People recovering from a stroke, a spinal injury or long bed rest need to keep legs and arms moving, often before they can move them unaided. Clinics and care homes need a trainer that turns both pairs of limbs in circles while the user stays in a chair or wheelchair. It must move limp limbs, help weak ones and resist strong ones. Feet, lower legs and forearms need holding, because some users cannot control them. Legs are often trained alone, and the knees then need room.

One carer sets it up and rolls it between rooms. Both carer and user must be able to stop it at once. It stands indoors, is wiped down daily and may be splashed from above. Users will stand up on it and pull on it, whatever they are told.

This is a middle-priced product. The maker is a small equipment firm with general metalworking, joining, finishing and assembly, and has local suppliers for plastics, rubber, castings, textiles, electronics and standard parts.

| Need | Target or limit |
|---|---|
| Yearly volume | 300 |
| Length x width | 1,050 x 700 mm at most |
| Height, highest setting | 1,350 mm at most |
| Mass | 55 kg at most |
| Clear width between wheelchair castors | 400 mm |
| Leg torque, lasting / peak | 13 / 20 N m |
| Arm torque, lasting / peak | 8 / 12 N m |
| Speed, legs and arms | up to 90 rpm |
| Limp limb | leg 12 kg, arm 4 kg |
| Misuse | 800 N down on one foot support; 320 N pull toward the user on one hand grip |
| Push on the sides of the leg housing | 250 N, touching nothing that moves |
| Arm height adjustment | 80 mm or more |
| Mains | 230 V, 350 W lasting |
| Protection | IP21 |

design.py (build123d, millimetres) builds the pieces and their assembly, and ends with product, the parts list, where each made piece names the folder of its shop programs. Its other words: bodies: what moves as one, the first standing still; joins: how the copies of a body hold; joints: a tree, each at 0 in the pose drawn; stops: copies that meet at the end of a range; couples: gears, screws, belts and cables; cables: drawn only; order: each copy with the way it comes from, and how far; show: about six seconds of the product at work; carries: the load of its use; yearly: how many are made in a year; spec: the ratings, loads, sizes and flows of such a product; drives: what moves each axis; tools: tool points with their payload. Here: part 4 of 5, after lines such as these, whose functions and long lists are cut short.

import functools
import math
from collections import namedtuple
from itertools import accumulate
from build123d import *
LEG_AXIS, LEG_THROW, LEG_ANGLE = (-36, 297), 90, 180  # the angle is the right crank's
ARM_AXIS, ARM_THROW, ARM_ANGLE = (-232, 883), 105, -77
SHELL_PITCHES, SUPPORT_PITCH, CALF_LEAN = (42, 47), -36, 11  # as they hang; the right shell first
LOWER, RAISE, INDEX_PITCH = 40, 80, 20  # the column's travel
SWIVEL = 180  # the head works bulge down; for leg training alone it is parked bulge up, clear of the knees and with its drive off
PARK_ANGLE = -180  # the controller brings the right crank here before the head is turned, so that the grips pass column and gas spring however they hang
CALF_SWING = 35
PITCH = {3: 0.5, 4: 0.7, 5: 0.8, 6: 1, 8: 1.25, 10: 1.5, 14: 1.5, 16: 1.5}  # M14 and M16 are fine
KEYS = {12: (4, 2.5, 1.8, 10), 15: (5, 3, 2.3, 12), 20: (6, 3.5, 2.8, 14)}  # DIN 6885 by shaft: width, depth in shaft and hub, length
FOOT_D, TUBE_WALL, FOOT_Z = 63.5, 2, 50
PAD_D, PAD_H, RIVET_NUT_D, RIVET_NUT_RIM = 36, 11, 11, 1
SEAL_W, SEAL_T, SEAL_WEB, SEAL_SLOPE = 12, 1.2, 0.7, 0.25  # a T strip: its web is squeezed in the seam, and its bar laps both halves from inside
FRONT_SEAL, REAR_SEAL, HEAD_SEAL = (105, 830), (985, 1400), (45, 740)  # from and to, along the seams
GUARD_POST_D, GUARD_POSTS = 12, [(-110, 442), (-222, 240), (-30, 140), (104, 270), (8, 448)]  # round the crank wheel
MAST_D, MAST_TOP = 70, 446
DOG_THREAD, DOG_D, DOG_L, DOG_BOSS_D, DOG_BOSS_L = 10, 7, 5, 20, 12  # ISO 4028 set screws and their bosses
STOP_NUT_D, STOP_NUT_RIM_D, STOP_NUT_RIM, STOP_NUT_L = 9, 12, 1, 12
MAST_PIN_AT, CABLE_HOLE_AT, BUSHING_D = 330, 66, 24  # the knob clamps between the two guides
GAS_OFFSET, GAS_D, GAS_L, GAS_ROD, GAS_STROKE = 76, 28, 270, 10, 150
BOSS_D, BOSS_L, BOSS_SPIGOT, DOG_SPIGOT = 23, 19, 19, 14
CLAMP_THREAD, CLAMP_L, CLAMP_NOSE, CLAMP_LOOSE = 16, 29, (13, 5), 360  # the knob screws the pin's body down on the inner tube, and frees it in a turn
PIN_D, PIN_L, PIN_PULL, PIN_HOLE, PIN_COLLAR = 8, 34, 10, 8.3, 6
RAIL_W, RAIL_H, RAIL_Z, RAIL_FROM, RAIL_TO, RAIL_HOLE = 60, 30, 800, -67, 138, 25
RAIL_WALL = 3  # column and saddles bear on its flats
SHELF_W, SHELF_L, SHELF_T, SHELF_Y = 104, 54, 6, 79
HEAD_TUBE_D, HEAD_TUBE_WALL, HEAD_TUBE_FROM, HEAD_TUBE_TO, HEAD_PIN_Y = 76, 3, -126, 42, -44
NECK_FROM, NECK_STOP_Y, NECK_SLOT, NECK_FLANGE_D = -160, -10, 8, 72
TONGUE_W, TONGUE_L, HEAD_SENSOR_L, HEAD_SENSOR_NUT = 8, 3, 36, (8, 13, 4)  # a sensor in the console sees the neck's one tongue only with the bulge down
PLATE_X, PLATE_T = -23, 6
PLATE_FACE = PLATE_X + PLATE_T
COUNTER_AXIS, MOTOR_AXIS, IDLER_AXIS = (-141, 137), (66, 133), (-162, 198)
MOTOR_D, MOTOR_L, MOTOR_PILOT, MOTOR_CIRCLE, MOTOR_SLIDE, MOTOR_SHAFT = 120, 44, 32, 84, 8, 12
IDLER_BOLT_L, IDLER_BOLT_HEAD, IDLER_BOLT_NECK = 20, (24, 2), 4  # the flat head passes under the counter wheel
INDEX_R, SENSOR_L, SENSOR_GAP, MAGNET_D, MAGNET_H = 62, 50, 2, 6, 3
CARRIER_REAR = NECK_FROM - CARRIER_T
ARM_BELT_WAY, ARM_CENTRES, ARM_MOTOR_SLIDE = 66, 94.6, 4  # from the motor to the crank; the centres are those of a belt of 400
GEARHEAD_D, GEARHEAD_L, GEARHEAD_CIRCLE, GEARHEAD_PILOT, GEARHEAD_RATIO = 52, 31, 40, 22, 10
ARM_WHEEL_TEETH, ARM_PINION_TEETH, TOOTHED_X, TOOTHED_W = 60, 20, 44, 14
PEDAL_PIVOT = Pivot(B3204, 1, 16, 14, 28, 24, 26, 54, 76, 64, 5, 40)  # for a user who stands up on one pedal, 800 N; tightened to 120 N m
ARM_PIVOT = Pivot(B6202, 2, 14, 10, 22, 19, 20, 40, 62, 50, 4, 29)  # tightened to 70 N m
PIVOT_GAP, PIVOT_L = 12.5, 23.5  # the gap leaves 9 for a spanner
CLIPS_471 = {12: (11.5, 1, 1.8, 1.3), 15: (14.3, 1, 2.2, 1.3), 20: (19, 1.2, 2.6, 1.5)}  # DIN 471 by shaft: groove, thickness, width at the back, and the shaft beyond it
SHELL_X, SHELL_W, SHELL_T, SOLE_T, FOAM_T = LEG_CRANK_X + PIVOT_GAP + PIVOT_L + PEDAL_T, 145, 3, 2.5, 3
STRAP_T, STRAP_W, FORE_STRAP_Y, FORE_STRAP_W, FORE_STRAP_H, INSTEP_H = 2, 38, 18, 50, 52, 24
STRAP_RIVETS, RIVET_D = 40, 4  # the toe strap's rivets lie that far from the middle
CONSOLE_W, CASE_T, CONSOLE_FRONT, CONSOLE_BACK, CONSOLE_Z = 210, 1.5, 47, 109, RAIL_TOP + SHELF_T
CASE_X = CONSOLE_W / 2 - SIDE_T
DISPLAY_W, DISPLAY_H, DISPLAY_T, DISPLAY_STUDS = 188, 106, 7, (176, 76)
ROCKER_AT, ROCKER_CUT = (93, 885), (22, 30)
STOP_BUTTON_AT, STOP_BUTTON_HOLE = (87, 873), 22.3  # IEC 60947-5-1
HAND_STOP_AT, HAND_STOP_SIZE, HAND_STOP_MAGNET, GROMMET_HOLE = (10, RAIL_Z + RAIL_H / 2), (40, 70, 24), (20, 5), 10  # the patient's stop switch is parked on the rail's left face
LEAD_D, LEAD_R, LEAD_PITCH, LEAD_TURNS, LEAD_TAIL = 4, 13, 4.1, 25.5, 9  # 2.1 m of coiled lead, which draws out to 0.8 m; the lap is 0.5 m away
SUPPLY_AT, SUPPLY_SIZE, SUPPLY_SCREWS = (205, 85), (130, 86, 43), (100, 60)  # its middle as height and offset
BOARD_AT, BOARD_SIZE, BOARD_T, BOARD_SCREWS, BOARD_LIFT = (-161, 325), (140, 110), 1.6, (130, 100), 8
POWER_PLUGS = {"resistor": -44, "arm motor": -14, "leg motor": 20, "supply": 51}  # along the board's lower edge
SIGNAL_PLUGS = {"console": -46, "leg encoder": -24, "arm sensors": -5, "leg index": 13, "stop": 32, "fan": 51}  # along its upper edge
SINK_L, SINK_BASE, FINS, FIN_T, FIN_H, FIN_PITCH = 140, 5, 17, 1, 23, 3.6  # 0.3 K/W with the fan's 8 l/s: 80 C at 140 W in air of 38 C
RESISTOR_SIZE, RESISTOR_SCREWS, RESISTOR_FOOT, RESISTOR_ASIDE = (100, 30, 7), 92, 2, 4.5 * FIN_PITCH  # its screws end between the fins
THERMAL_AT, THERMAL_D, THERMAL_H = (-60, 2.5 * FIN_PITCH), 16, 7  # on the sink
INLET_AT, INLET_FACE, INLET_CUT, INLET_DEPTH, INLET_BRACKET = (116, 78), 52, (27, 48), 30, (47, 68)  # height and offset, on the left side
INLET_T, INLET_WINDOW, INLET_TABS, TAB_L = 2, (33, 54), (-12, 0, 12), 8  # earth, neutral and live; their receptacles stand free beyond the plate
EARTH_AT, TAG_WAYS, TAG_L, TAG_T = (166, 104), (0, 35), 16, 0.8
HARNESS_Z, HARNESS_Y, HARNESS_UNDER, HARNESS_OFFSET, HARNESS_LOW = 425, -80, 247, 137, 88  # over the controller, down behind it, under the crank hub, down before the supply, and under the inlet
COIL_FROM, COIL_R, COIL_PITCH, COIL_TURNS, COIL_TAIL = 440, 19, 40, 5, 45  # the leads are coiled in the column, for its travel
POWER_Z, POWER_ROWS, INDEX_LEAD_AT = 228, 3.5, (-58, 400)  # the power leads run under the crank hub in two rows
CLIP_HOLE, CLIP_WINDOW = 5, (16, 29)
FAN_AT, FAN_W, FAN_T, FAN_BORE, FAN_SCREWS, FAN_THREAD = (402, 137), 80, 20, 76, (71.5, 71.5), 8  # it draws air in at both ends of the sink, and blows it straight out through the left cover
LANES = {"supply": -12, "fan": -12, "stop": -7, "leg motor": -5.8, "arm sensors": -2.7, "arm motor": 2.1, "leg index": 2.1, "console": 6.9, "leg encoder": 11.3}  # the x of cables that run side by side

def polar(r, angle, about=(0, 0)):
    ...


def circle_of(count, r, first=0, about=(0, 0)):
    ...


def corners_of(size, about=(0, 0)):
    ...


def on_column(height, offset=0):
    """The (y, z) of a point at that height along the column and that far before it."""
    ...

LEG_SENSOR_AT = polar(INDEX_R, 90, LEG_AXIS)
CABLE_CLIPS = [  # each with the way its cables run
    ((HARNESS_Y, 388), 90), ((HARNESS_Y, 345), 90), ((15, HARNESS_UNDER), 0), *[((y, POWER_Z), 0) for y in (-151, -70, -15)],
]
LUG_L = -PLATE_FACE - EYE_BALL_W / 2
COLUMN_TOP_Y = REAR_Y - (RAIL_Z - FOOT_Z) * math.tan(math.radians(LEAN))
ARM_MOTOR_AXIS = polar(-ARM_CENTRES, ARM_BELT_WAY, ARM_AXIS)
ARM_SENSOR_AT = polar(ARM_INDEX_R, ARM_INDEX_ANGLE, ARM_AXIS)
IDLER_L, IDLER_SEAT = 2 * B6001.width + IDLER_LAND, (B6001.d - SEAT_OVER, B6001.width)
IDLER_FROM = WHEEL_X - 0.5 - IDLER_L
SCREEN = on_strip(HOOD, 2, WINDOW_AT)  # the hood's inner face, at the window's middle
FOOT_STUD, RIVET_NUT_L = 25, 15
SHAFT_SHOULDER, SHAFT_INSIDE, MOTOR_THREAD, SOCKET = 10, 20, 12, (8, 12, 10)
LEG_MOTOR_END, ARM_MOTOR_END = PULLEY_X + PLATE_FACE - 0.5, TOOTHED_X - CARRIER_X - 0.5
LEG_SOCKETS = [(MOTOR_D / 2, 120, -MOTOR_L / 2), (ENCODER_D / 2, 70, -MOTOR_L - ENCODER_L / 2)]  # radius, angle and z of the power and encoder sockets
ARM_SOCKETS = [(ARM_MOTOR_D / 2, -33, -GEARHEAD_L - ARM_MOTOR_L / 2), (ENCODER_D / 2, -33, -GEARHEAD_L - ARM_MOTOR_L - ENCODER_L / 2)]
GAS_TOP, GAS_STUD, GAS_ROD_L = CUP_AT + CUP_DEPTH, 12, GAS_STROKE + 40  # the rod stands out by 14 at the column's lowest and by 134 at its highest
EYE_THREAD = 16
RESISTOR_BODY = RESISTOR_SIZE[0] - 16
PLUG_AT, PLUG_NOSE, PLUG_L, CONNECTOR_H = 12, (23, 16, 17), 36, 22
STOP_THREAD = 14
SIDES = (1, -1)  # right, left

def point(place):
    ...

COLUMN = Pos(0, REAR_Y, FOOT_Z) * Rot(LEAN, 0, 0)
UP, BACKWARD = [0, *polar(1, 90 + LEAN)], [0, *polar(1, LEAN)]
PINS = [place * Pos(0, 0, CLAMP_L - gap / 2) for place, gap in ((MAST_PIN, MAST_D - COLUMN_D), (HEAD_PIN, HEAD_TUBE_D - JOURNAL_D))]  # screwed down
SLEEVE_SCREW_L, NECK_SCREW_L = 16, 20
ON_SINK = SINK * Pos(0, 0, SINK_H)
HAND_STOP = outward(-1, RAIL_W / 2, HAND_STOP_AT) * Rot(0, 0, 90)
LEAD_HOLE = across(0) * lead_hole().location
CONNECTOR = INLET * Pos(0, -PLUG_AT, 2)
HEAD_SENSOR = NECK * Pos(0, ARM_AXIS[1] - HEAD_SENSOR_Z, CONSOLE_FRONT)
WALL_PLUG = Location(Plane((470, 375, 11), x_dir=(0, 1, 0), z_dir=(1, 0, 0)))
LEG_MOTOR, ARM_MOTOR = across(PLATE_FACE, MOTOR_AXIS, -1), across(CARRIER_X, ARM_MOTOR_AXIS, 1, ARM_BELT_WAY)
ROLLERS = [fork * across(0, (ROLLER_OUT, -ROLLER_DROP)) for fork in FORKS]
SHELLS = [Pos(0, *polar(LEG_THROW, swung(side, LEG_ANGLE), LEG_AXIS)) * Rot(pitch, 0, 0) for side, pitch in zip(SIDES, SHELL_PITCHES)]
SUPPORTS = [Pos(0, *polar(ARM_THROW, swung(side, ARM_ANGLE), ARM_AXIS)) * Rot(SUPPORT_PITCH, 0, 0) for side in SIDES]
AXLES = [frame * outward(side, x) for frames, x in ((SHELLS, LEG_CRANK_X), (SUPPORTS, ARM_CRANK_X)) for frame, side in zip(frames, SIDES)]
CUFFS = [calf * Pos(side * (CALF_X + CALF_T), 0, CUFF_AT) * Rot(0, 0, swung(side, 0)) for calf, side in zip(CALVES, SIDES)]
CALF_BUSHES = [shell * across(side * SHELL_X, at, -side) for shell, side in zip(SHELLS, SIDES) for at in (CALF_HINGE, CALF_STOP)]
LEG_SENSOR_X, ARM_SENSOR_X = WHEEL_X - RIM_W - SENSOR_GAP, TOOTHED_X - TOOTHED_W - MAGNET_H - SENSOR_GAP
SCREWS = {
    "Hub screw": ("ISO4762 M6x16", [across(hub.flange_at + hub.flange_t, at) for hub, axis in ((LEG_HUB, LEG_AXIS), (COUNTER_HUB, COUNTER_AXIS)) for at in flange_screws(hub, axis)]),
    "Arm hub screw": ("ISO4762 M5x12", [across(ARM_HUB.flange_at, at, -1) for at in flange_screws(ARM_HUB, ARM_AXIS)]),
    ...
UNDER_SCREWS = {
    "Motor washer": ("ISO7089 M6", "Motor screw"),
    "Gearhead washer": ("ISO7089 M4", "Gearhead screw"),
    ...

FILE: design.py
# ---------------------------------------------------------------- the product
def n(name, *numbers):
    return [f"{name}-{k}" for k in numbers or (1,)]


def one(*names):
    return [f"{name}-1" for name in names]


def every(name):
    return n(name, *range(1, len(SCREWS[UNDER_SCREWS[name][1] if name in UNDER_SCREWS else name][1]) + 1))


def thread(male, d, start, end, pitch=None):
    return {"male": male, "d": d, "pitch": pitch or PITCH[d], "from": list(start), "to": list(end)}


def on_axis(male, d, start, end, pitch=None):
    return {"threads": [thread(male, d, (0, 0, start), (0, 0, end), pitch)]}


def motor_threads(circle, d):
    return {"threads": [thread(False, d, (*at, 0), (*at, -MOTOR_THREAD)) for at in circle_of(4, circle / 2, 45)]}


WHITE, BLACK, ZINC, BRIGHT = "white paint", "black plastic", "zinc steel", "aluminium"
S235, S355, DC01, C45, FREE = "mild steel S235", "structural steel S355", "steel DC01", "steel C45", "free-cutting steel 11SMnPb30"
CRMO, ALU, POM, PTFE, ABS, FOAM = "alloy steel 42CrMo4", "aluminium 6061-T6", "acetal (POM)", "PTFE", "ABS V0", "foam"
PROFILE = "aluminium 6063-T6"
MADE = {
    (S235, WHITE): [
        "Beam", "Front foot", "Rear foot", "Mast", "Drive plate", "Cover post", "Spring lug", "Pin boss", "Dog boss", "Column", "Spring cup", "Cup web", "Rail", "Saddle", "Shelf",
        "Head tube", "Neck", "Neck flange", "Carrier", "Gusset", "Leg crank", "Arm crank", "Grip tube",
    ],
    (S355, WHITE): ["Shell wall right", "Shell wall left", "Sole", "Toe plate", "Pedal plate", "Calf bar", "Cradle right", "Cradle left", "Console floor"],
    (DC01, WHITE): [
        "Side guard", "Top guard", "Drip roof", "Inlet bracket", "Roller fork", "Cuff", "Trough right", "Trough left",
        "Hood", "Console side right", "Console side left", "Console back",
    ],
    (DC01, "black paint"): ["Console panel"],
    (S355, ZINC): ["Square washer"],
    (C45, "blackened steel"): ["Leg shaft", "Arm shaft", "Countershaft", "Counter pulley", "Motor pulley", "Idler post"],
    (CRMO, "blackened steel"): ["Pedal axle", "Stub axle"],  # from quenched and tempered bar
    (FREE, ZINC): ["Roller axle", "Idler", "Arm spacer", "Hinge bush", "Leg ring", "Counter ring", "Arm ring"],
    (FREE, WHITE): ["Leg spacer"],
    (ALU, BRIGHT): ["Leg housing", "Counter housing", "Arm housing", "Crank wheel", "Counter wheel", "Pedal hub", "Pivot hub", "Wheel guard", "Guard post", "Cover prop", "Long prop"],
    (PROFILE, BRIGHT): ["Heat sink"],
    (POM, "white plastic"): ["Roller", "Neck bush"],
    (PTFE, "white plastic"): ["Mast sleeve", "Column slider"],
    (ABS, "white plastic"): ["Leg cover right", "Leg cover left", "Head cover right", "Head cover left"],
    (FOAM, "#262628 rubber"): ["Shell liner right", "Shell liner left", "Heel pad", "Toe pad", "Cuff liner", "Trough liner right", "Trough liner left"],
    ("FR4", "green plastic"): ["Controller"],
}
LEG_MOTOR_NAME = "permanent-magnet DC disc motor 24 V 240 W 1800 rpm with 1000-line encoder"
ARM_MOTOR_NAME = f"permanent-magnet DC disc motor 24 V 100 W 3000 rpm with {GEARHEAD_RATIO}:1 planetary gearhead and 500-line encoder"
GAS_NAME, PIN_NAME = f"gas spring 10/28, 150 N, stroke {GAS_STROKE}, M8 studs", "screw-down clamping index plunger M16 x 1.5, spring pin 8, with star knob"
EYE_NAME, PEDAL_BEARING = "spherical rod end ISO 12240-4 K, M8 female, maintenance-free", "sealed double-row angular contact ball bearing 3204-2RS, 20 x 47 x 20.6"
WEBBING = {"finish": "#101012 fabric", "material": "fabric", "flexible": True}
BOUGHT = {
    "End cap": {"bought": "ribbed plug for tube 63.5 x 2", "finish": BLACK, "material": "HDPE"},
    "Rail plug": {"bought": f"flush plug for tube {RAIL_W} x {RAIL_H} x {RAIL_WALL}", "finish": BLACK, "material": "HDPE"},
    "Rivet nut": {"bought": "rivet nut M8", "finish": ZINC, **on_axis(False, 8, -RIVET_NUT_RIM, RIVET_NUT_L)},
    "Stop nut": {"bought": "rivet nut M6", "finish": ZINC, **on_axis(False, 6, -STOP_NUT_L, STOP_NUT_RIM)},
    "Foot nut": {"bought": "ISO4035 M8"},
    "Levelling foot": {"bought": "levelling foot 36, stud M8 x 25", "finish": "black rubber", "grams": 28, **on_axis(True, 8, PAD_H, PAD_H + FOOT_STUD)},
    **{f"{where} bearing {ring}": {"bought": f"BEARING {size}"} for where, size in (("Leg", 6004), ("Arm", 6002), ("Counter", 6001), ("Idler", 6001), ("Pivot", 6202)) for ring in ("inner", "outer")},
    **{f"Pedal bearing {ring}": {"bought": PEDAL_BEARING, "finish": "steel", "grams": grams} for ring, grams in (("inner", 55), ("outer", 105))},
    **{f"{where} key": {"bought": f"parallel key DIN 6885 A {KEYS[d][0]} x {KEYS[d][0]} x {KEYS[d][3]}", "finish": "steel"} for where, d in (("Leg", 20), ("Arm", 15), ("Pulley", 12))},
    **{f"{where} circlip": {"bought": f"circlip DIN 471 {d} x {CLIPS_471[d][1]}", "finish": "blackened steel", "material": "spring steel", "flexible": True} for where, d in (("Idler", 12), ("Pivot", 15), ("Pedal", 20))},
    "Pedal lock washer": {"bought": "wedge-locking washer pair M16", "finish": "blackened steel"},
    "Axle lock washer": {"bought": "wedge-locking washer pair M14", "finish": "blackened steel"},
    **{
        name: {"bought": f"dog point set screw ISO 4028 M10 x {length} with locking patch", "finish": "blackened steel", **on_axis(True, DOG_THREAD, DOG_L, length)}
        for name, length in (("Sleeve screw", SLEEVE_SCREW_L), ("Neck stop screw", NECK_SCREW_L))
    },
    "Strap rivet": {"bought": f"RIVET {RIVET_D}x{STRAP_T + SOLE_T}", "finish": "blackened steel"},
    "Idler screw": {"bought": f"flat-head square-neck bolt M8 x {IDLER_BOLT_L}", "finish": ZINC, **on_axis(True, 8, -IDLER_BOLT_NECK, -IDLER_BOLT_L)},
    **{f"{where} seal": {"bought": f"EPDM T strip {SEAL_W} x 4, {b - a} long", "finish": "#e6e6e6 rubber", "material": "rubber"} for where, (a, b) in (("Front", FRONT_SEAL), ("Rear", REAR_SEAL), ("Head", HEAD_SEAL))},
    "Leg motor": {"bought": LEG_MOTOR_NAME, "finish": "black paint", "grams": 2540, **motor_threads(MOTOR_CIRCLE, 6)},
    "Leg motor shaft": {"bought": LEG_MOTOR_NAME, "finish": "steel", "grams": 55, **on_axis(False, 5, LEG_MOTOR_END, LEG_MOTOR_END - 10)},
    "Arm motor": {"bought": ARM_MOTOR_NAME, "finish": "black paint", "grams": 1350, **motor_threads(GEARHEAD_CIRCLE, 4)},
    "Arm motor shaft": {"bought": ARM_MOTOR_NAME, "finish": "steel", "grams": 50, **on_axis(False, 5, ARM_MOTOR_END, ARM_MOTOR_END - 10)},
    "Motor belt": {"bought": "ribbed belt 5 PJ 660", "finish": "black rubber", "material": "rubber"},
    "Crank belt": {"bought": "ribbed belt 5 PJ 914", "finish": "black rubber", "material": "rubber"},
    "Arm belt": {"bought": "high-torque toothed belt HTD 400-5M-9 HP", "finish": "black rubber", "material": "rubber"},
    "Arm wheel": {"bought": f"toothed pulley HTD {ARM_WHEEL_TEETH}-5M-9, bore 15 with keyway", "finish": BRIGHT, "material": ALU},
    "Arm pinion": {"bought": f"flanged toothed pulley HTD {ARM_PINION_TEETH}-5M-9, bore 12 with keyway", "finish": BRIGHT, "material": ALU},
    "Gas spring": {"bought": GAS_NAME, "finish": "chrome", "grams": 380, **on_axis(True, 8, 0, GAS_STUD)},
    "Gas spring rod": {"bought": GAS_NAME, "finish": "chrome", "grams": 130, **on_axis(True, 8, 0, -GAS_STUD)},
    "Rod end": {"bought": EYE_NAME, "finish": ZINC, "grams": 38, **on_axis(False, 8, 0, EYE_THREAD)},
    "Rod end ball": {"bought": EYE_NAME, "finish": "steel", "grams": 9},
    "Gas spring nut": {"bought": "ISO4032 M8"},
    "Index pin body": {"bought": PIN_NAME, "finish": ZINC, "grams": 40, **on_axis(True, CLAMP_THREAD, 0, CLAMP_NOSE[1] - CLAMP_L)},
    "Index pin": {"bought": PIN_NAME, "finish": BLACK, "grams": 45},
    "Knob cap": {"bought": PIN_NAME, "finish": "#e08a2c plastic", "grams": 1},
    "Hinge washer": {"bought": "nylon washer 10.2 x 18 x 1", "finish": "white plastic", "material": "PA6"},

    "Instep strap": {"bought": "hook-and-loop strap 38 x 500", **WEBBING},
    "Toe strap": {"bought": "hook-and-loop strap 50 x 380", **WEBBING},
    "Calf strap": {"bought": "hook-and-loop strap 38 x 400", **WEBBING},
    "Arm strap": {"bought": "hook-and-loop strap 38 x 400", **WEBBING},
    "Grip": {"bought": "flanged rubber grip 35 x 138 for tube 20", "finish": "black rubber", "material": "rubber"},
    "Display stud": {"bought": "weld stud ISO 13918 M3 x 12", "finish": "steel", "material": S235, **on_axis(True, 3, 0, 12)},
    "Display": {"bought": "7 inch touch display computer 24 V 6 W, RS232", "finish": "#4c4c58 plastic", "grams": 380},
    "Display nut": {"bought": "ISO4032 M3"},
    "Limb nut": {"bought": "CLINCH M5"},
    "Floor nut": {"bought": "CLINCH M4"},
    "Case nut": {"bought": "CLINCH M3"},
    "Standby switch": {"bought": "snap-in rocker switch 22 x 30, 24 V 1 A", "finish": BLACK, "grams": 14},
    "Stop button": {"bought": "emergency stop mushroom 22 mm, twist release", "finish": "#c81e1e plastic", "grams": 25, **on_axis(True, 22, 0, -STOP_THREAD, 1)},
    "Stop contacts": {"bought": "switch contact block, two NC contacts 24 V 3 A, with M22 ring nut", "finish": BLACK, "grams": 20, **on_axis(False, 22, 0, -STOP_THREAD, 1)},
    "Hand stop": {"bought": "hand-held stop switch, latching, two NC contacts 24 V 3 A", "finish": "#c81e1e plastic", "grams": 80},
    "Hand stop magnet": {"bought": "MAGNET {}x{}".format(*HAND_STOP_MAGNET)},
    "Head sensor": {"bought": f"flush inductive sensor M8 x 1 x {HEAD_SENSOR_L}, 24 V, PNP NO, 2 mm", "finish": "stainless steel", "grams": 12, **on_axis(True, 8, 0, HEAD_SENSOR_L, 1)},
    "Head sensor insert": {"bought": "rivet nut M8 x 1", "finish": ZINC, **on_axis(False, 8, -RIVET_NUT_RIM, RIVET_NUT_L, 1)},
    "Head sensor nut": {"bought": "thin nut ISO 8675 M8 x 1", "finish": ZINC, **on_axis(False, 8, 0, HEAD_SENSOR_NUT[2], 1)},
    "Power supply": {
        "bought": "enclosed medical power supply 100-240 V to 24 V 310 W without fan, 500 W peak, with mains filter", "finish": BRIGHT, "grams": 560,
        "threads": [thread(False, 4, (*at, 0), (*at, 7)) for at in corners_of(SUPPLY_SCREWS)],
    },
    "Board spacer": {"bought": "hexagon spacer M3 x 8, male-female", "finish": "brass", "threads": [thread(True, 3, (0, 0, 0), (0, 0, -PLATE_T)), thread(False, 3, (0, 0, BOARD_LIFT), (0, 0, 2))]},
    "Brake resistor": {"bought": "flat aluminium-housed resistor 5.6 ohm 100 W, both leads at one end", "finish": "#c8a046 paint", "grams": 50},
    "Thermal switch": {"bought": "thermostat switch NC 90 C with M3 stud, gold contacts", "finish": BLACK, "grams": 6, **on_axis(True, 3, 0, -SINK_BASE)},
    "Fan": {
        "bought": f"axial fan {FAN_W} x {FAN_T}, 24 V 4 W, 70 m3/h, 100 Pa, with M4 inserts", "finish": BLACK, "grams": 80,
        "threads": [thread(False, 4, (*at, 0), (*at, FAN_THREAD)) for at in corners_of(FAN_SCREWS)],
    },
    "Index sensor": {"bought": f"Hall sensor M6 x {SENSOR_L}, 5 V", "finish": "stainless steel", "grams": 10, **on_axis(True, 6, 0, SENSOR_L)},
    "Sensor nut": {"bought": "ISO4035 M6"},
    "Index magnet": {"bought": "MAGNET 6x3"},
    "Earth lug": {"bought": "crimp ring terminal M4 for 1.5 mm2", "finish": ZINC, "material": "copper"},
    "Grommet": {"bought": f"rubber strain-relief grommet for a hole of {GROMMET_HOLE} and a cable of {LEAD_D}", "finish": "black rubber", "material": "rubber"},
    "Cable bushing": {"bought": "push-in cable bushing for a hole of 24, bore 21", "finish": BLACK, "material": "PA6"},
    "Cable clip": {"bought": f"locking wire saddle {CLIP_WINDOW[1]} x {CLIP_WINDOW[0]} with arrowhead for a hole of {CLIP_HOLE}", "finish": "white plastic", "material": "PA6"},
    "Cable tie": {"bought": "cable tie 3.6 x 140", "finish": BLACK, "material": "PA6", "flexible": True},
    "Mains inlet": {"bought": "snap-in IEC C14 inlet 250 V with two-pole switch and fuses T4A", "finish": BLACK, "grams": 35},
    "Cord connector": {"bought": "angled IEC C13 connector of the mains cord, 250 V 10 A", "finish": BLACK, "grams": 30},
    "Wall plug": {"bought": "earthed wall plug of the mains cord, 250 V 16 A", "finish": BLACK, "grams": 40},
    **{name: {"bought": kind, "finish": ZINC} for name, (kind, _) in SCREWS.items()},
    **{name: {"bought": kind, "finish": ZINC} for name, (kind, _) in UNDER_SCREWS.items()},
}
pieces = {name: {"folder": name.lower().replace(" ", "_"), "material": material, "finish": finish} for (material, finish), names in MADE.items() for name in names} | BOUGHT
pieces["Dog boss"] |= on_axis(False, DOG_THREAD, -TUBE_WALL, DOG_BOSS_L)
pieces["Pin boss"] |= on_axis(False, CLAMP_THREAD, -TUBE_WALL, BOSS_L)
pieces["Spring lug"] |= on_axis(False, 8, -PLATE_T, LUG_L)
for arm, axle, throw, pivot in (("Leg crank", "Pedal axle", LEG_THROW, PEDAL_PIVOT), ("Arm crank", "Stub axle", ARM_THROW, ARM_PIVOT)):
    pieces[arm]["threads"] = [thread(False, pivot.thread, (throw, 0, 0), (throw, 0, -pivot.crank_t))]
    pieces[axle] |= on_axis(True, pivot.thread, -pivot.crank_t, 0)

HANDS = ((1, "right"), (2, "left"))
CLIPS, GUARD_POST_COPIES = n("Cable clip", *range(1, len(CABLE_CLIPS) + 1)), n("Guard post", *range(1, len(GUARD_POSTS) + 1))


def bearing(where, k):
    return n(f"{where} bearing inner", k) + n(f"{where} bearing outer", k)


def three(k):
    return 3 * k - 2, 3 * k - 1, 3 * k


def shell_nuts(k):
    """At the pivot, and at the calf bar's hinge and stop."""
    return n("Limb nut", *three(k), 11 + 2 * k, 12 + 2 * k)


def pedal_fixed(k):
    """What stays with the crank at a shell's pivot."""
    return [f"Pedal {name}-{k}" for name in ("axle", "bearing inner", "circlip", "lock washer")]


def pedal_turning(k):
    return n("Pedal hub", k) + n("Pedal bearing outer", k) + n("Pedal screw", *three(k)) + n("Limb nut", *three(k))


def pivot_fixed(k):
    """And at a support's."""
    return n("Stub axle", k) + n("Pivot bearing inner", 2 * k - 1, 2 * k) + n("Pivot circlip", k) + n("Axle lock washer", k)


def pivot_turning(k):
    return n("Pivot hub", k) + n("Pivot bearing outer", 2 * k - 1, 2 * k) + n("Pivot screw", *three(k)) + n("Limb nut", *three(k + 2))


def with_washer(job, *numbers):
    return n(f"{job} washer", *numbers) + n(f"{job} screw", *numbers)


bodies = {
    "frame": one("Beam"),
    "leg crank": one("Leg shaft", "Leg key", "Crank wheel", "Index magnet") + n("Leg bearing inner", 1, 2) + n("Leg ring", 1, 2) + n("Leg spacer", 1, 2) + n("Leg crank", 1, 2)
    + with_washer("Leg crank", 1, 2) + pedal_fixed(1) + pedal_fixed(2),
    "countershaft": one("Countershaft", "Counter pulley", "Counter wheel") + n("Counter bearing inner", 1, 2) + n("Counter ring", 1, 2) + n("Pulley key", 2, 3) + with_washer("Pulley", 2, 3),
    "leg rotor": one("Leg motor shaft", "Motor pulley", "Pulley key") + with_washer("Pulley", 1),
    "idler": one("Idler") + n("Idler bearing outer", 1, 2),
    "column clamp": one("Index pin body"),
    "column pin": one("Index pin", "Knob cap"),
    "column": one(
        "Column", "Column slider", "Stop nut", "Column stop screw", "Spring cup", "Cup web", "Gas spring", "Rail", "Shelf", "Head tube", "Neck stop screw", "Console floor", "Hood",
        "Console side right", "Console side left", "Console panel", "Console back", "Display", "Standby switch", "Stop button", "Stop contacts", "Cable tie",
        "Hand stop", "Hand stop magnet", "Head sensor", "Head sensor insert", "Head sensor nut", "Gas spring nut",
    ) + n("Rod end", 2) + n("Rod end ball", 2) + n("Rod end screw", 2) + n("Dog boss", 2) + n("Cable bushing", 2, 3, 4) + n("Rail plug", 1, 2) + n("Saddle", 1, 2) + n("Neck bush", 1, 2) + n("Pin boss", 2) + n("Case nut", *range(1, 9))
    + [copy for name in ("Display stud", "Display nut", "Floor nut", "Shelf screw", "Panel screw", "Back screw") for copy in n(name, 1, 2, 3, 4)],
    "head clamp": n("Index pin body", 2),
    "head pin": n("Index pin", 2) + n("Knob cap", 2),
    "head": one("Neck", "Neck flange", "Carrier", "Arm housing", "Arm motor", "Arm belt", "Head cover right", "Head cover left", "Head seal", "Grommet") + n("Gusset", 1, 2) + n("Cover post", 5, 6) + n("Arm bearing outer", 1, 2)
    + n("Cable bushing", 5) + n("Index sensor", 2) + n("Sensor nut", 2) + every("Arm hub screw") + every("Head cover screw") + with_washer("Gearhead", 1, 2, 3, 4),
    "arm crank": one("Arm shaft", "Arm key", "Arm ring", "Arm wheel") + n("Index magnet", 2) + n("Arm bearing inner", 1, 2) + n("Arm spacer", 1, 2) + n("Arm crank", 1, 2) + n("Square washer", 1, 2)
    + every("Arm crank screw") + pivot_fixed(1) + pivot_fixed(2),
    "arm rotor": one("Arm motor shaft", "Arm pinion") + n("Pulley key", 4) + with_washer("Pulley", 4),
}
for k, hand in HANDS:
    bodies[f"{hand} shell"] = (
        one(f"Shell wall {hand}", f"Shell liner {hand}") + pedal_turning(k) + [f"{name}-{k}" for name in ("Sole", "Toe plate", "Pedal plate", "Heel pad", "Toe pad", "Instep strap", "Toe strap")]
        + [copy for name in ("Hinge bush", "Hinge washer", "Hinge screw", "Strap rivet") for copy in n(name, 2 * k - 1, 2 * k)] + shell_nuts(k)[3:]
    )
    bodies[f"{hand} roller"] = n("Roller", k)
    bodies[f"{hand} calf"] = [f"{name}-{k}" for name in ("Calf bar", "Cuff", "Cuff liner", "Calf strap")]
    bodies[f"{hand} support"] = one(f"Cradle {hand}", f"Trough {hand}", f"Trough liner {hand}") + pivot_turning(k) + [f"{name}-{k}" for name in ("Arm strap", "Grip tube", "Grip")]


def joined(how, copy, others):
    return [[other, copy, how] for other in others]


def bearing_seats(where, shaft, housing, numbers=(1, 2)):
    return joined("press", shaft, n(f"{where} bearing inner", *numbers)) + joined("press", housing, n(f"{where} bearing outer", *numbers))


joins = [
    # MIG on the frame and column; along the mast in short stitches, but the top 100 unbroken on both sides and round the plate's tip; TIG on sheet
    *joined("weld", "Beam-1", one("Front foot", "Rear foot", "Mast", "Drive plate") + n("Cover post", 1, 2) + n("Side guard", 1, 2)),
    *joined("weld", "Mast-1", one("Rear foot", "Drive plate", "Pin boss", "Dog boss")),
    *joined("weld", "Drive plate-1", n("Cover post", 3, 4) + one("Top guard", "Drip roof", "Inlet bracket", "Spring lug")),
    *joined("weld", "Rail-1", one("Column", "Shelf") + n("Saddle", 1, 2)),
    *joined("weld", "Head tube-1", n("Saddle", 1, 2) + n("Pin boss", 2) + n("Dog boss", 2)),
    ["Cup web-1", "Column-1", "weld"],
    *joined("weld", "Neck flange-1", one("Neck", "Carrier") + n("Gusset", 1, 2)),
    *joined("weld", "Carrier-1", n("Cover post", 5, 6) + n("Gusset", 1, 2)),
    *joined("weld", "Hood-1", one("Console side right", "Console side left") + n("Display stud", 1, 2, 3, 4)),
    *joined("weld", "Console floor-1", one("Console side right", "Console side left")),
    *joined("press", "Console floor-1", n("Floor nut", 1, 2, 3, 4) + n("Case nut", 3, 4)),
    *joined("press", "Hood-1", n("Case nut", 1, 2)),
    *joined("press", "Console panel-1", n("Case nut", 5, 6, 7, 8)),
    *joined("press", "Head tube-1", n("Neck bush", 1, 2)),
    # Plugs and bushings hold by ribs and barbs that are not drawn
    *joined("press", "Front foot-1", n("End cap", 1, 2)),
    *joined("press", "Rear foot-1", n("End cap", 3, 4)),
    *joined("press", "Rail-1", n("Rail plug", 1, 2)),
    *[[f"Cable bushing-{k}", wall, "press"] for k, wall in enumerate(one("Mast", "Rail", "Console floor", "Console panel", "Neck flange", "Drive plate"), 1)],
    # Rivet nuts are drawn up to a bulge behind the wall
    *joined("crimp", "Front foot-1", n("Rivet nut", 1, 2)),
    *joined("crimp", "Rear foot-1", n("Rivet nut", 3, 4, 5, 6)),
    ["Stop nut-1", "Column-1", "crimp"],
    ["Head sensor insert-1", "Console panel-1", "crimp"],
    ["Standby switch-1", "Console side right-1", "snap"],
    ["Mains inlet-1", "Inlet bracket-1", "snap"],
    *joined("snap", "Drive plate-1", CLIPS),
    ["Hand stop magnet-1", "Hand stop-1", "glue"],
    ["Hand stop magnet-1", "Rail-1", "magnet"],
    *joined("glue", "Leg cover right-1", one("Front seal", "Rear seal")),
    ["Head seal-1", "Head cover right-1", "glue"],
    ["Cord connector-1", "Mains inlet-1", "press"],  # it is plugged in, and its contacts grip the pins
    # Medium-strength thread locker on the screws in shaft ends, since the drives reverse
    *[[screw, shaft, "glue"] for screw, shaft in zip(every("Pulley screw"), one("Leg motor shaft", "Countershaft", "Countershaft", "Arm motor shaft"))],
    *joined("glue", "Leg shaft-1", every("Leg crank screw")),
    *joined("glue", "Arm shaft-1", every("Arm crank screw")),
    ["Index magnet-1", "Crank wheel-1", "glue"],
    ["Index magnet-2", "Arm wheel-1", "glue"],
    *bearing_seats("Leg", "Leg shaft-1", "Leg housing-1"),
    *bearing_seats("Arm", "Arm shaft-1", "Arm housing-1"),
    *bearing_seats("Counter", "Countershaft-1", "Counter housing-1"),
    *bearing_seats("Idler", "Idler post-1", "Idler-1"),
    *[join for k, _ in HANDS for join in bearing_seats("Pedal", f"Pedal axle-{k}", f"Pedal hub-{k}", (k,))],
    *[join for k, _ in HANDS for join in bearing_seats("Pivot", f"Stub axle-{k}", f"Pivot hub-{k}", (2 * k - 1, 2 * k))],
]
for k, hand in HANDS:
    joins += [
        [f"Shell wall {hand}-1", f"Sole-{k}", "weld"], [f"Cuff-{k}", f"Calf bar-{k}", "weld"], [f"Trough {hand}-1", f"Cradle {hand}-1", "weld"], [f"Grip tube-{k}", f"Cradle {hand}-1", "weld"],
        [f"Toe plate-{k}", f"Sole-{k}", "weld"], *joined("weld", f"Pedal plate-{k}", [f"Shell wall {hand}-1", f"Toe plate-{k}"]),
        [f"Shell liner {hand}-1", f"Shell wall {hand}-1", "glue"], *joined("glue", f"Sole-{k}", n("Heel pad", k) + n("Toe pad", k)), [f"Cuff liner-{k}", f"Cuff-{k}", "glue"], [f"Trough liner {hand}-1", f"Trough {hand}-1", "glue"],
        # The straps are threaded through their slots and shut by hook and loop
        [f"Instep strap-{k}", f"Shell wall {hand}-1", "tie"], [f"Calf strap-{k}", f"Cuff-{k}", "tie"], [f"Arm strap-{k}", f"Trough {hand}-1", "tie"],
        [f"Grip-{k}", f"Grip tube-{k}", "press"], *joined("press", f"Shell wall {hand}-1", shell_nuts(k)), *joined("press", f"Cradle {hand}-1", n("Limb nut", *three(k + 2))),
    ]

X, Y, Z = [1, 0, 0], [0, 1, 0], [0, 0, 1]


def back(way):
    return [-v for v in way]


def hinge(name, on, moves, at, **more):
    return {"name": name, "type": "hinge", "on": on, "moves": moves, "at": list(at), "axis": X, **more}


def knob(where, k, on, out):
    """Turned, it screws the pin's body against the inner tube; pulled, it draws the pin."""
    at = point(PINS[k - 1])
    return [
        {"name": f"{where} clamp", "type": "screw", "on": on, "moves": f"{where} clamp", "at": at, "axis": out, "pitch": PITCH[CLAMP_THREAD], "range": [0, CLAMP_LOOSE]},
        {"name": f"{where} pin", "type": "slide", "on": f"{where} clamp", "moves": f"{where} pin", "at": at, "axis": out, "range": [0, PIN_PULL], "holds_by": n("Index pin", k) + n("Index pin body", k)},
    ]


def freed(where):
    return {f"{where} clamp": CLAMP_LOOSE, f"{where} pin": PIN_PULL}


joints = [
    hinge("leg crank", "frame", "leg crank", (0, *LEG_AXIS)),
    hinge("countershaft", "frame", "countershaft", (0, *COUNTER_AXIS)),
    hinge("leg motor", "frame", "leg rotor", (0, *MOTOR_AXIS)),
    hinge("idler", "frame", "idler", (IDLER_FROM + IDLER_L / 2, *IDLER_AXIS)),
    *knob("column", 1, "frame", back(X)),
    {"name": "column height", "type": "slide", "on": "frame", "moves": "column", "at": [0, *on_column(MAST_TOP)], "axis": UP, "range": [-LOWER, RAISE], "after": freed("column"), "holds_by": one("Index pin", "Column")},
    *knob("head", 2, "column", X),
    hinge("head swivel", "column", "head", (0, HEAD_PIN_Y, ARM_AXIS[1]), axis=Y, range=[0, SWIVEL], after=freed("head") | {"arm crank": PARK_ANGLE - ARM_ANGLE}, holds_by=["Index pin-2", "Neck-1"]),
    hinge("arm crank", "head", "arm crank", (0, *ARM_AXIS)),
    hinge("arm motor", "head", "arm rotor", (0, *ARM_MOTOR_AXIS)),
]
for (k, hand), side in zip(HANDS, SIDES):  # these swing freely, and the user's limbs place them
    joints += [
        hinge(f"{hand} roller", "frame", f"{hand} roller", point(ROLLERS[k - 1])),
        hinge(f"{hand} pedal", "leg crank", f"{hand} shell", point(AXLES[k - 1] * Pos(0, 0, PIVOT_GAP + PIVOT_L / 2)), holds_by="hand"),
        hinge(f"{hand} calf", f"{hand} shell", f"{hand} calf", point(CALF_BUSHES[2 * k - 2]), range=[-CALF_SWING, 0], holds_by="hand"),
        hinge(f"{hand} forearm", "arm crank", f"{hand} support", point(AXLES[k + 1] * Pos(0, 0, PIVOT_GAP + PIVOT_L / 2)), holds_by="hand"),
    ]


def put(copies, way, travel=30, **more):
    return {"put": [copies] if isinstance(copies, str) else copies, "from": list(way), "travel": travel, **more}


def group(name, first, *steps):
    return {"group": name, "steps": [{"put": [first]}, *steps]}


def laid(copy, how):
    return {"put": [copy], "in_place": how}


def way_of(place, v=(0, 0, 1)):
    return [round(c, 6) for c in (place * Pos(*v)).position - place.position]


def fasten(job, numbers=(), washer=False):
    """The screws of a job, each from its own side, with their washers first."""
    name = f"{job} screw"
    ways = {}
    for k in numbers or range(1, len(SCREWS[name][1]) + 1):
        ways.setdefault(tuple(way_of(SCREWS[name][1][k - 1])), []).append(k)
    return [put(n(f"{job} {what}", *ks), way, 25) for way, ks in ways.items() for what in ("washer", "screw")[not washer:]]


def cartridge(where, shaft):
    """The press's sleeves bear on both rings of a bearing at once, so that no force goes through its balls."""
    return group(f"{where} cartridge", f"{where} housing-1", put(bearing(where, 1), X), put(shaft, back(X), 180), put(bearing(where, 2), back(X), 70))


def pedal(k, out):
    return group(
        f"pedal {k}", f"Pedal hub-{k}", put(bearing("Pedal", k), out), put(f"Pedal axle-{k}", back(out), 45), laid(f"Pedal circlip-{k}", "opened"), put(f"Pedal lock washer-{k}", back(out)),
    )


def pivot(k, out):
    return group(
        f"pivot {k}", f"Pivot hub-{k}", put(bearing("Pivot", 2 * k - 1), out), put(bearing("Pivot", 2 * k), out),
        put(f"Stub axle-{k}", back(out), 45), laid(f"Pivot circlip-{k}", "opened"), put(f"Axle lock washer-{k}", back(out)),
    )


def limb_steps(k, hand, out):
    up, shin, lap = way_of(SHELLS[k - 1]), way_of(CUFFS[k - 1], X), way_of(SUPPORTS[k - 1])
    hinges = (2 * k - 1, 2 * k)
    return [
        pedal(k, out),
        group(f"{hand} cuff", f"Calf bar-{k}", put(f"Cuff-{k}", out), put(f"Cuff liner-{k}", shin), laid(f"Calf strap-{k}", "threaded")),
        group(
            f"{hand} shell", f"Shell wall {hand}-1", put(shell_nuts(k), out, 15), put(f"Sole-{k}", back(up)), put(f"Toe plate-{k}", back(up)), put(f"Pedal plate-{k}", back(out)),
            put(f"@pedal {k}", back(out)), *fasten("Pedal", three(k)),
            put(f"Shell liner {hand}-1", up, 140), put(f"Toe strap-{k}", up, 140), put(n("Strap rivet", *hinges), up, 12),
            put(n("Heel pad", k) + n("Toe pad", k), up, 140), laid(f"Instep strap-{k}", "threaded"),
            put(n("Hinge washer", *hinges), back(out)), put(f"@{hand} cuff", back(out), 120), put(n("Hinge bush", *hinges), back(out)), *fasten("Hinge", hinges),
        ),
        put(f"@{hand} shell", out, 40),
        pivot(k, out),
        group(
            f"{hand} support", f"Cradle {hand}-1", put(f"Grip tube-{k}", out), put(f"Trough {hand}-1", lap, 110), put(n("Limb nut", *three(k + 2)), out, 15),
            put(f"@pivot {k}", back(out)), *fasten("Pivot", three(k)),
            put(f"Grip-{k}", out, 150), put(f"Trough liner {hand}-1", lap, 110), laid(f"Arm strap-{k}", "threaded"),
        ),
        put(f"@{hand} support", out, 40),
    ]


BEHIND_SCREEN = back(way_of(SCREEN.location))
order = [
    group(
        "frame", "Beam-1", put(n("Cover post", 1, 2), X, 110), put("Front foot-1", back(Y)), put("Rear foot-1", Y), put("Mast-1", UP), put("Pin boss-1", back(X)),
        put("Drive plate-1", back(X), 60), put("Spring lug-1", X), put("Inlet bracket-1", back(X)), put(n("Cover post", 3, 4), X, 110),
        put("Dog boss-1", X), put("Top guard-1", Z), put("Drip roof-1", X, 60), put("Side guard-1", X), put("Side guard-2", back(X)),
    ),
    {"put": ["@frame"]},
    put(n("Rivet nut", 1, 2, 3, 4), back(Z), 20), put(n("Rivet nut", 5, 6), Y, 20), put("Cable bushing-1", back(BACKWARD), 15), put(CLIPS + n("Cable bushing", 6), X),
    put("Mains inlet-1", back(X), 45), put("Earth lug-1", X), put("Earth lug-2", X), put("Earth lock washer-1", X), *fasten("Earth"),
    put("Power supply-1", X, 55), *fasten("Supply"), put(n("Cover prop", 1, 2, 3) + n("Long prop", 1, 2), back(X)), *fasten("Prop"),
    # The resistors lie on heat-conducting paste
    group("brake", "Heat sink-1", put(n("Brake resistor", 1, 2) + one("Thermal switch"), X), *fasten("Resistor")), put("@brake", X, 50), put("Fan-1", back(X)), *fasten("Fan"),
    put(n("Board spacer", 1, 2, 3, 4), X), put("Controller-1", X), *fasten("Board"),
    cartridge("Leg", "Leg shaft-1"), put("@Leg cartridge", X, 90), cartridge("Counter", "Countershaft-1"), put("@Counter cartridge", X, 60), *fasten("Hub"),
    put(one("Leg motor", "Leg motor shaft"), X, 50), *fasten("Motor", washer=True),
    # An anvil in the idler's open bore backs the first inner ring while the post goes in; a sleeve then presses the second bearing on by both its rings
    group("idler", "Idler-1", put(bearing("Idler", 1), back(X)), put("Idler post-1", back(X)), put(bearing("Idler", 2), X), laid("Idler circlip-1", "opened")),
    put("Idler screw-1", back(X)), put("@idler", X),
    put(one("Leg ring", "Counter ring"), X, 70), put("Counter ring-2", back(X)),
    *[{"put": n("Pulley key", k), "path": [[0, 5, 0], [60 * side, 0, 0]]} for k, side in ((1, -1), (2, 1), (3, -1))], put("Leg key-1", [0, *polar(1, LEG_ANGLE)], 10),
    put(one("Motor pulley", "Counter wheel"), back(X)), put("Counter pulley-1", X), *fasten("Pulley", (1, 2, 3), True),
    group("crank wheel", "Crank wheel-1", put("Index magnet-1", back(X))), put("@crank wheel", X, 70),
    laid("Motor belt-1", "wound"), laid("Crank belt-1", "wound"), put("Index sensor-1", back(X), 60), put("Sensor nut-1", back(X)), put("Leg ring-2", X, 50),
    put(GUARD_POST_COPIES, X, 65), *fasten("Post"),
    group(
        "column", "Rail-1", put("Column-1", back(Z)), put(n("Saddle", 1, 2) + one("Shelf"), Z), put("Head tube-1", Z), put("Pin boss-2", X), put("Dog boss-2", back(X)),
        {"put": ["Cable bushing-2"], "path": [[0, 0, 12], [0, -60, 0]]},
        put("Cup web-1", back(BACKWARD)),
        put("Rail plug-1", back(Y)), put("Rail plug-2", Y), put("Neck bush-1", back(Y)), put("Neck bush-2", Y),
        put("Mast sleeve-1", back(UP), 330), put("Column slider-1", back(UP), 50), put("Stop nut-1", X),
        group("gas spring", "Spring cup-1", put(one("Gas spring", "Gas spring rod"), back(UP)), put(one("Rod end", "Rod end ball"), back(UP)), put(n("Rod end", 2) + n("Rod end ball", 2), UP)),
        put("@gas spring", back(X), 40), *fasten("Rod end", (2,)), put("Gas spring nut-1", X, 12),
    ),
    put("@column", UP, 380), *fasten("Column stop"), put("Sleeve screw-1", X), *fasten("Rod end", (1,)), put("Wheel guard-1", X, 50), *fasten("Guard"),
    cartridge("Arm", "Arm shaft-1"),
    group(
        "head", "Neck flange-1", put("Neck-1", Y), put("Carrier-1", back(Y)), put(n("Gusset", 1, 2), back(X), 60), put(n("Cover post", 5, 6), X, 110), put("Cable bushing-5", back(Y), 15),
        put("@Arm cartridge", back(X), 80), *fasten("Arm hub"), put(one("Arm motor", "Arm motor shaft"), back(X), 40), *fasten("Gearhead", washer=True),
        put("Arm ring-1", X, 60), put("Pulley key-4", [0, *polar(1, ARM_BELT_WAY)], 10), put("Arm key-1", [0, *polar(1, ARM_ANGLE)], 10),
        put("Arm pinion-1", X), *fasten("Pulley", (4,), True), group("arm wheel", "Arm wheel-1", put("Index magnet-2", back(X))), put("@arm wheel", X, 70),
        laid("Arm belt-1", "wound"), put("Index sensor-2", back(X), 60), put("Sensor nut-2", back(X), 60),
    ),
    put("@head", back(Y), 190), put("Neck stop screw-1", back(X)),
    group("floor", "Console floor-1", put(n("Floor nut", 1, 2, 3, 4), Z, 25), put(n("Case nut", 3, 4), back(Y), 65)),
    group(
        "panel", "Console panel-1", put(n("Case nut", 5, 6), back(X)), put(n("Case nut", 7, 8), X), put("Cable bushing-4", Y),
        put("Head sensor insert-1", back(Y)), put("Head sensor-1", Y), put("Head sensor nut-1", Y),
    ),
    group(
        "console", "Hood-1", *[{"put": [nut], "path": [[-3 * v for v in BEHIND_SCREEN], way_of(SCREEN.location, (0, -25, 0)), [60 * v for v in BEHIND_SCREEN]]} for nut in n("Case nut", 1, 2)],
        put(n("Display stud", 1, 2, 3, 4), BEHIND_SCREEN, 12), put("Console side right-1", X), put("Console side left-1", back(X)), put("@floor", back(Z)),
        {"put": ["Display-1"], "path": [[12.5 * v for v in BEHIND_SCREEN], way_of(SCREEN.location, (0, -12, 0)), [80 * v for v in BEHIND_SCREEN]]},
        put(n("Display nut", 1, 2, 3, 4), BEHIND_SCREEN, 8), put("Standby switch-1", X), put("Stop button-1", back(X)), put("Stop contacts-1", X, 20), put("@panel", back(Y)), *fasten("Panel"),
    ),
    put("@console", Y, 100), *fasten("Shelf"), {"put": ["Cable bushing-3"], "path": [[0, 0, 40], [0, 60, 0]]}, laid("Cable tie-1", "tied"),
    put("Console back-1", Y), *fasten("Back"), group("hand stop", "Hand stop-1", put("Hand stop magnet-1", X)), put("@hand stop", back(X)),
    # For service a crank comes off by its one screw, and the cover slides out along the rear foot
    group("leg cover", "Leg cover right-1", put(one("Front seal", "Rear seal"), back(X))), put("@leg cover", X, 330), put("Leg cover left-1", back(X), 330), *fasten("Leg cover"),
    group("head cover", "Head cover right-1", put("Head seal-1", back(X))), put("@head cover", X, 100),
    group("left head cover", "Head cover left-1", put("Grommet-1", way_of(LEAD_HOLE), 10)), put("@left head cover", back(X), 100), *fasten("Head cover"),
    put(one("Index pin body", "Index pin", "Knob cap"), back(X), 50), put(n("Index pin body", 2) + n("Index pin", 2) + n("Knob cap", 2), X, 50),
    put(n("End cap", 1, 3), X), put(n("End cap", 2, 4), back(X)),
    *[step for k in (1, 2, 3, 4) for step in (group(f"foot {k}", f"Levelling foot-{k}", put(f"Foot nut-{k}", Z)), put(f"@foot {k}", back(Z)))],
    put(n("Roller fork", 1, 2), Y), *fasten("Fork"),
    *[step for k in (1, 2) for step in (group(f"roller {k}", f"Roller-{k}", put(f"Roller axle-{k}", X, 40)), put(f"@roller {k}", Y, 40))], *fasten("Roller"),
]
for (k, hand), out in zip(HANDS, (X, back(X))):
    order += [put(n("Leg spacer", k) + n("Arm spacer", k), out, 50), put(n("Leg crank", k) + n("Arm crank", k), out), *fasten("Leg crank", (k,), True)]
    order += [put(f"Square washer-{k}", out), *fasten("Arm crank", (k,)), *limb_steps(k, hand, out)]
order += [put("Cord connector-1", back(X)), put("Wall plug-1", Z)]


def laid_along(d, marks, finish="black rubber"):
    return {"d": d, "finish": finish, "through": [[body, [round(v, 2) for v in at], [round(v, 3) for v in way]] for body, at, way in marks]}


def bent(d, runs):
    """The marks of a cable laid through corners, each bent at a radius of 3.2 diameters. A run is a body and the corners that lie on it."""
    corners = [(body, Vector(at)) for body, *places in runs for at in places]
    ways = [(b - a).normalized() for (_, a), (_, b) in zip(corners, corners[1:])]
    marks = [(*corners[0], ways[0])]
    for (body, at), before, after in zip(corners[1:], ways, ways[1:]):
        reach = 3.2 * d * math.tan(math.radians(before.get_angle(after) / 2))
        marks += [(body, at - before * reach, before), (body, at + after * reach, after)][reach < 0.1:]
    return marks + [(*corners[-1], ways[-1])]


def cable(d, runs, finish="black rubber"):
    return laid_along(d, bent(d, runs), finish)


def coiled(place, r, pitch, turns, tail, bodies):
    """The marks of a coil about a place's Z, from its X on, whose ends are drawn out by tail. The first half goes with one body and the second with the other."""
    marks, quarters = [], round(4 * turns)
    for k in range(quarters + 1):
        first, last = tail * math.exp(-k), tail * math.exp(k - quarters)
        spot = place * Rot(0, 0, 90 * k) * Pos(r, 0, pitch * k / 4 - first + last)
        marks.append((bodies[k > 2 * turns], spot.position, Vector(way_of(spot, (0, r * math.pi / 2, pitch / 4 + first + last))).normalized()))
    return marks


def slack_cord(d, places):
    """A cord that lies free, in one sweep through its places."""
    places = [Vector(at) for at in places]
    ways = [(b - a).normalized() for a, b in zip(places[:1] + places, places[1:] + places[-1:])]
    return laid_along(d, [("frame", at, way) for at, way in zip(places, ways)])


def by_column(x, height, offset):
    return x, *on_column(height, offset)


PLUG_X = PLATE_FACE + BOARD_LIFT + BOARD_T + 4
SUPPLY_ENDS = (SUPPLY_AT[0] - SUPPLY_SIZE[0] / 2 + 4, SUPPLY_AT[0] + SUPPLY_SIZE[0] / 2 - 4)  # the mains and the 24 V terminals
ARM_PLUGS = [ARM_MOTOR * Rot(0, 0, angle) * Pos(r + SOCKET[0] - 1, 0, z) for r, angle, z in ARM_SOCKETS]
LEG_PLUGS = [LEG_MOTOR * Rot(0, 0, -angle) * Pos(r + SOCKET[0] - 1, 0, z) for r, angle, z in LEG_SOCKETS]


def plug(name, out=0, x=PLUG_X):
    """The mouth of a socket of the controller, or a point that far before it."""
    way, at = (-1, POWER_PLUGS[name]) if name in POWER_PLUGS else (1, SIGNAL_PLUGS[name])
    return x, BOARD_AT[0] + at, BOARD_AT[1] + way * (BOARD_SIZE[1] / 2 + out)


def into(socket, lead=30, aside=0):
    return [point(socket * Pos(out, aside, 0)) for out in (lead, 0)]


def over_board(name):
    return [plug(name), (LANES[name], plug(name)[1], HARNESS_Z)]


def on_lane(name, z):
    """Where a lead at that height meets the lane that runs down before the supply."""
    return by_column(LANES[name], (z - on_column(0, HARNESS_OFFSET)[1]) / UP[2], HARNESS_OFFSET)


def round_hub(name):
    """From the controller's upper edge, down behind it, to the height at which it passes under the crank hub."""
    return [*over_board(name), *[(LANES[name], HARNESS_Y, z) for z in (HARNESS_Z, HARNESS_UNDER)]]


def under_hub(name, y, below=None):
    """From the controller down, and to the rear as far as y: in the upper row, or in the lower one below another lead."""
    x, z = (LANES[below], POWER_Z - POWER_ROWS) if below else (LANES[name], POWER_Z + POWER_ROWS)
    return [plug(name), (x, plug(name)[1], z), (x, y, z)]


def to_left(name, aside):
    """From the controller through the drive plate's bushing."""
    y, z = INDEX_LEAD_AT[0] + aside, INDEX_LEAD_AT[1]
    return [*over_board(name), (LANES[name], y, HARNESS_Z), (LANES[name], y, z), (PLATE_X - 14, y, z)]


def to_brake(d, x, end, aside):
    """In the upper row from the chopper's socket, up between the signal leads, and along the sink to a part that ends there."""
    z, gap = POWER_Z + POWER_ROWS, LANES["leg index"]
    on_sink = [ON_SINK * Pos(along, aside, RESISTOR_SIZE[2] - d / 2 - 0.5) for along in (-SINK_L / 2 - 8, end)]
    _, y, low = point(on_sink[0] * Pos(-20, 0))
    return cable(d, [("frame", plug("resistor"), (x, plug("resistor")[1], z), (x, y - 34, z), (gap, y - 6, z), (gap, y, low), *map(point, on_sink))])


TRUNK = {"arm motor": 5, "console": 4.5, "arm sensors": 4.5, "stop": 4}  # what runs up the column, with its diameter


def trunk(name, onward):
    """From the controller into the mast's foot, through the coil in the column and through the rail into the console."""
    d, x, ceiling = TRUNK[name], LANES[name], RAIL_Z + RAIL_H / 2
    low = (HARNESS_LOW - on_column(0, HARNESS_OFFSET)[1]) / UP[2]
    foot = [by_column(x, *at) for at in ((low, HARNESS_OFFSET), (CABLE_HOLE_AT, MAST_D / 2 + 13), (CABLE_HOLE_AT, 0), (COIL_FROM - COIL_TAIL - 60, 0))]
    coil = coiled(COLUMN * Pos(0, 0, COIL_FROM) * Rot(0, 0, 90 * list(TRUNK).index(name)), COIL_R, COIL_PITCH, COIL_TURNS, COIL_TAIL, ("frame", "column"))
    rise = [by_column(x, COIL_FROM + COIL_TURNS * COIL_PITCH + COIL_TAIL + 60, 0), (x, COLUMN_TOP_Y + 5, RAIL_Z - 24), (x, COLUMN_TOP_Y, ceiling), (x, SHELF_Y, ceiling)]
    start = under_hub(name, 35, "supply") if name in POWER_PLUGS else round_hub(name)
    return laid_along(d, bent(d, [("frame", *start, on_lane(name, start[-1][2]), *foot)]) + coil + bent(d, [("column", *rise), *onward]))


def through_neck(x):
    """The neck twists a lead by half a turn."""
    z = ARM_AXIS[1]
    return [("column", (x, HEAD_TUBE_TO - 10, z), (x, NECK_STOP_Y, z - 14)), ("head", (x, NECK_FROM + 40, z + 8), (x, CARRIER_REAR - 22, z))]


def to_head(name, socket, lead):
    return [("column", (LANES[name], SHELF_Y, ARM_AXIS[1])), *through_neck(LANES[name]), ("head", *into(socket, lead))]


def to_display(x):
    return [point(SCREEN.location * Pos(x, y, -DISPLAY_T - 3.5)) for y in (-70, -40)]


def from_tag(k):
    return [(PLATE_FACE + k * TAG_T + 2, *polar(out, TAG_WAYS[k], EARTH_AT)) for out in (TAG_L, TAG_L + 14)]


def from_inlet(k, x):
    """From a tab straight out, as far as x."""
    return [by_column(out, INLET_AT[0], INLET_AT[1] + INLET_TABS[k]) for out in (INLET_DEPTH + TAB_L - INLET_FACE, x)]

def hand_stop_lead():
    """From the stop button's contacts, with which it is in series, through the neck and out under the head. Its coil lies along the column's left side to the parked switch."""
    x, z = LANES["stop"], ARM_AXIS[1]
    console = [(STOP_TERMINALS, STOP_BUTTON_AT[0], z), (x - 18, STOP_BUTTON_AT[0], z), (x, CONSOLE_FRONT + 16, z)]
    head = [(-36, CARRIER_REAR - 15, z - 45), *[point(LEAD_HOLE * Pos(0, 0, out)) for out in (-18, 2)]]
    start, end = (LEAD_HOLE * Pos(0, 0, 12)).position, (HAND_STOP * Pos(0, -HAND_STOP_SIZE[1] / 2, HAND_STOP_SIZE[2] / 2)).position
    way = Vector(-0.13, 1, 0.16)
    place = Location(Plane(start, x_dir=way.cross(Vector(Z)), z_dir=way)) * Pos(-LEAD_R, 5, LEAD_TAIL + 4)
    coil = coiled(place, LEAD_R, LEAD_PITCH, LEAD_TURNS, LEAD_TAIL, ("head", "column"))
    return laid_along(LEAD_D, bent(LEAD_D, [("column", *console), *through_neck(x), ("head", *head)]) + coil + [("column", end, Y)])


EARTH, STOP_TERMINALS = "#9cb52c plastic", -CASE_X + STOP_THREAD + 26
# Rails: mains, 100 to 240 V, 3.5 A, from the fused inlet to the supply. 24 V, 13 A lasting and 20.8 A peak, from the supply by 2 x 2.5 mm2 to the controller's 30 A socket, fused at 20 A.
#   The motor rail is that 24 V behind the stop relay (30 A), which closes on a precharged rail. 5 V, 1 A, and 3.3 V, 0.3 A, are made on the controller.
#   Mains stays on the earthed frame; column, head and console carry only the isolated 24 V. No two plugs of the controller are alike.
# Leg motor: 7 A lasting and 11 A peak, two synchronous half bridges with a shunt, a trip at 12 A and a 15 A fuse; 2 x 1.5 mm2. Its encoder and the leg index sensor: 5 V, timer inputs; a cable each.
# Arm motor: 5.4 A lasting and 8 A peak, a like bridge, a trip at 8.7 A and a 10 A fuse; 2 x 1 mm2 up the column. Its encoder and the arm index sensor: 5 V, timer inputs; one cable up the column.
# Brake resistors: two in parallel take 9.3 A, 240 W, from the chopper at 26 V; the user gives 140 W lasting and 210 W peak; 2 x 0.75 mm2 each. The sink's thermal switch turns both bridges off.
#   The chopper lives on the motor rail and has its own comparator, so it also holds the rail at 26 V when the cranks are spun with the mains off.
# Fan: 24 V, 0.17 A, from its own socket. Display: 24 V, 0.25 A and RS232; it reads the standby switch. Head sensor: 24 V, by the display's cable; the arm bridge is on only while it sees the head bulge down.
# Stop button and hand stop, in series, with two closed contacts each: one feeds the stop relay's coil and the other enables both bridges; 4 x 0.25 mm2 up the column and on through the neck.
cables = [
    slack_cord(7, [
        *[point(CONNECTOR * Pos(0, -PLUG_L - out, CONNECTOR_H / 2)) for out in (0, 10)], (-68, 325, 168), (-48, 372, 166), (0, 386, 138), (55, 386, 92), (108, 385, 58), (152, 385, 95), (171, 385, 175),
        (150, 385, 222), (108, 387, 228), (60, 398, 183), (10, 404, 110), (12, 410, 52), (58, 412, 28), (111, 400, 50), (178, 390, 86), (241, 385, 90), (313, 385, 51), (375, 380, 16),
        *[point(WALL_PLUG * Pos(0, 0, -PLUG_L - out)) for out in (12, 0)],
    ]),
    *[cable(2.5, [("frame", *from_inlet(k, 17), by_column(17, SUPPLY_ENDS[0], INLET_AT[1] + INLET_TABS[k]))], finish) for k, finish in ((2, "#6b3a1e plastic"), (1, "#2a5cc0 plastic"))],
    cable(2.5, [("frame", *from_inlet(0, 8), *from_tag(0)[::-1])], EARTH),
    cable(2.5, [("frame", *from_tag(1), by_column(17, 124, 102), by_column(17, SUPPLY_ENDS[0], 102))], EARTH),
    cable(6, [("frame", *under_hub("supply", 45), by_column(LANES["supply"], 283, 130), by_column(17, 290, 72), by_column(17, SUPPLY_ENDS[1], 72))]),
    cable(6, [("frame", *under_hub("leg motor", -30), *into(LEG_PLUGS[0], 30))]),
    cable(4, [("frame", *round_hub("leg encoder"), (LANES["leg encoder"], 82, HARNESS_UNDER), *into(LEG_PLUGS[1], 42))]),
    to_brake(4, 2.1, -RESISTOR_BODY / 2, RESISTOR_ASIDE + 9), to_brake(3, 6.9, THERMAL_AT[0] - THERMAL_D / 2, THERMAL_AT[1]), to_brake(4, 11.3, -RESISTOR_BODY / 2, 9 - RESISTOR_ASIDE),
    cable(2.5, [("frame", *to_left("fan", 4), *[by_column(PLATE_X - 14, FAN_AT[0] + FAN_W / 2 + up, FAN_AT[1] + 24) for up in (20, 0)])]),
    cable(3, [("frame", *to_left("leg index", -4), (LEG_SENSOR_X - SENSOR_L - 11, *LEG_SENSOR_AT), (LEG_SENSOR_X - SENSOR_L, *LEG_SENSOR_AT))]),
    trunk("arm motor", to_head("arm motor", ARM_PLUGS[0], 26)),
    trunk("arm sensors", to_head("arm sensors", ARM_PLUGS[1], 50)),
    trunk("console", [("column", (LANES["console"], SHELF_Y, 890), (18, SHELF_Y, 915), *to_display(18))]),
    trunk("stop", [("column", (LANES["stop"], SHELF_Y, STOP_BUTTON_AT[1]), (-45, *STOP_BUTTON_AT), (STOP_TERMINALS, *STOP_BUTTON_AT))]),
    hand_stop_lead(),
    cable(3, [("column", *[point(HEAD_SENSOR * Pos(x, 0, HEAD_SENSOR_L - RIVET_NUT_RIM + out)) for x, out in ((0, 0), (0, 12), (-25, 12))], *to_display(-30))]),
    cable(3, [("column", (CONSOLE_W / 2 - 20, *ROCKER_AT), (50, *ROCKER_AT), *to_display(50))]),
    cable(3, [("head", (ARM_SENSOR_X - SENSOR_L, *ARM_SENSOR_AT), (ARM_SENSOR_X - SENSOR_L - 11, *ARM_SENSOR_AT), (-43, -262, 858), *into(ARM_PLUGS[1], 22, 4))]),
]


def pedalling(legs, arms, calves):
    """The cranks at those angles, with the limbs holding shells and supports at a steady pitch."""
    level = {f"{hand} pedal": 27 - SHELL_PITCHES[k - 1] - legs for k, hand in HANDS} | {f"{hand} forearm": -arms + 25 for _, hand in HANDS}
    return {"leg crank": legs, "arm crank": arms, **level, **{f"{hand} calf": calves for _, hand in HANDS}}


product = {
    "name": "Upper and lower limb rehabilitation trainer",
    "yearly": 300,
    "pieces": pieces,
    "bodies": bodies,
    "joins": joins,
    "joints": joints,
    "stops": [
        *[{"joint": "column height", "at": at, "between": one("Column stop screw", "Mast")} for at in (-LOWER, RAISE)],
        *[{"joint": "head swivel", "at": at, "between": one("Neck stop screw", "Neck")} for at in (0, SWIVEL)],
        *[{"joint": f"{hand} calf", "at": at, "between": [f"Calf bar-{k}", f"Hinge bush-{2 * k}"]} for k, hand in HANDS for at in (-CALF_SWING, 0)],
    ],
    "couples": [
        {"follows": "countershaft", "drive": "leg crank", "between": one("Counter pulley", "Crank wheel"), "belt": "Crank belt-1"},
        {"follows": "idler", "drive": "leg crank", "between": one("Idler", "Crank wheel"), "belt": "Crank belt-1", "crossed": True},
        {"follows": "leg motor", "drive": "countershaft", "between": one("Motor pulley", "Counter wheel"), "belt": "Motor belt-1"},
        {"follows": "arm motor", "drive": "arm crank", "between": one("Arm pinion", "Arm wheel"), "belt": "Arm belt-1"},
    ],
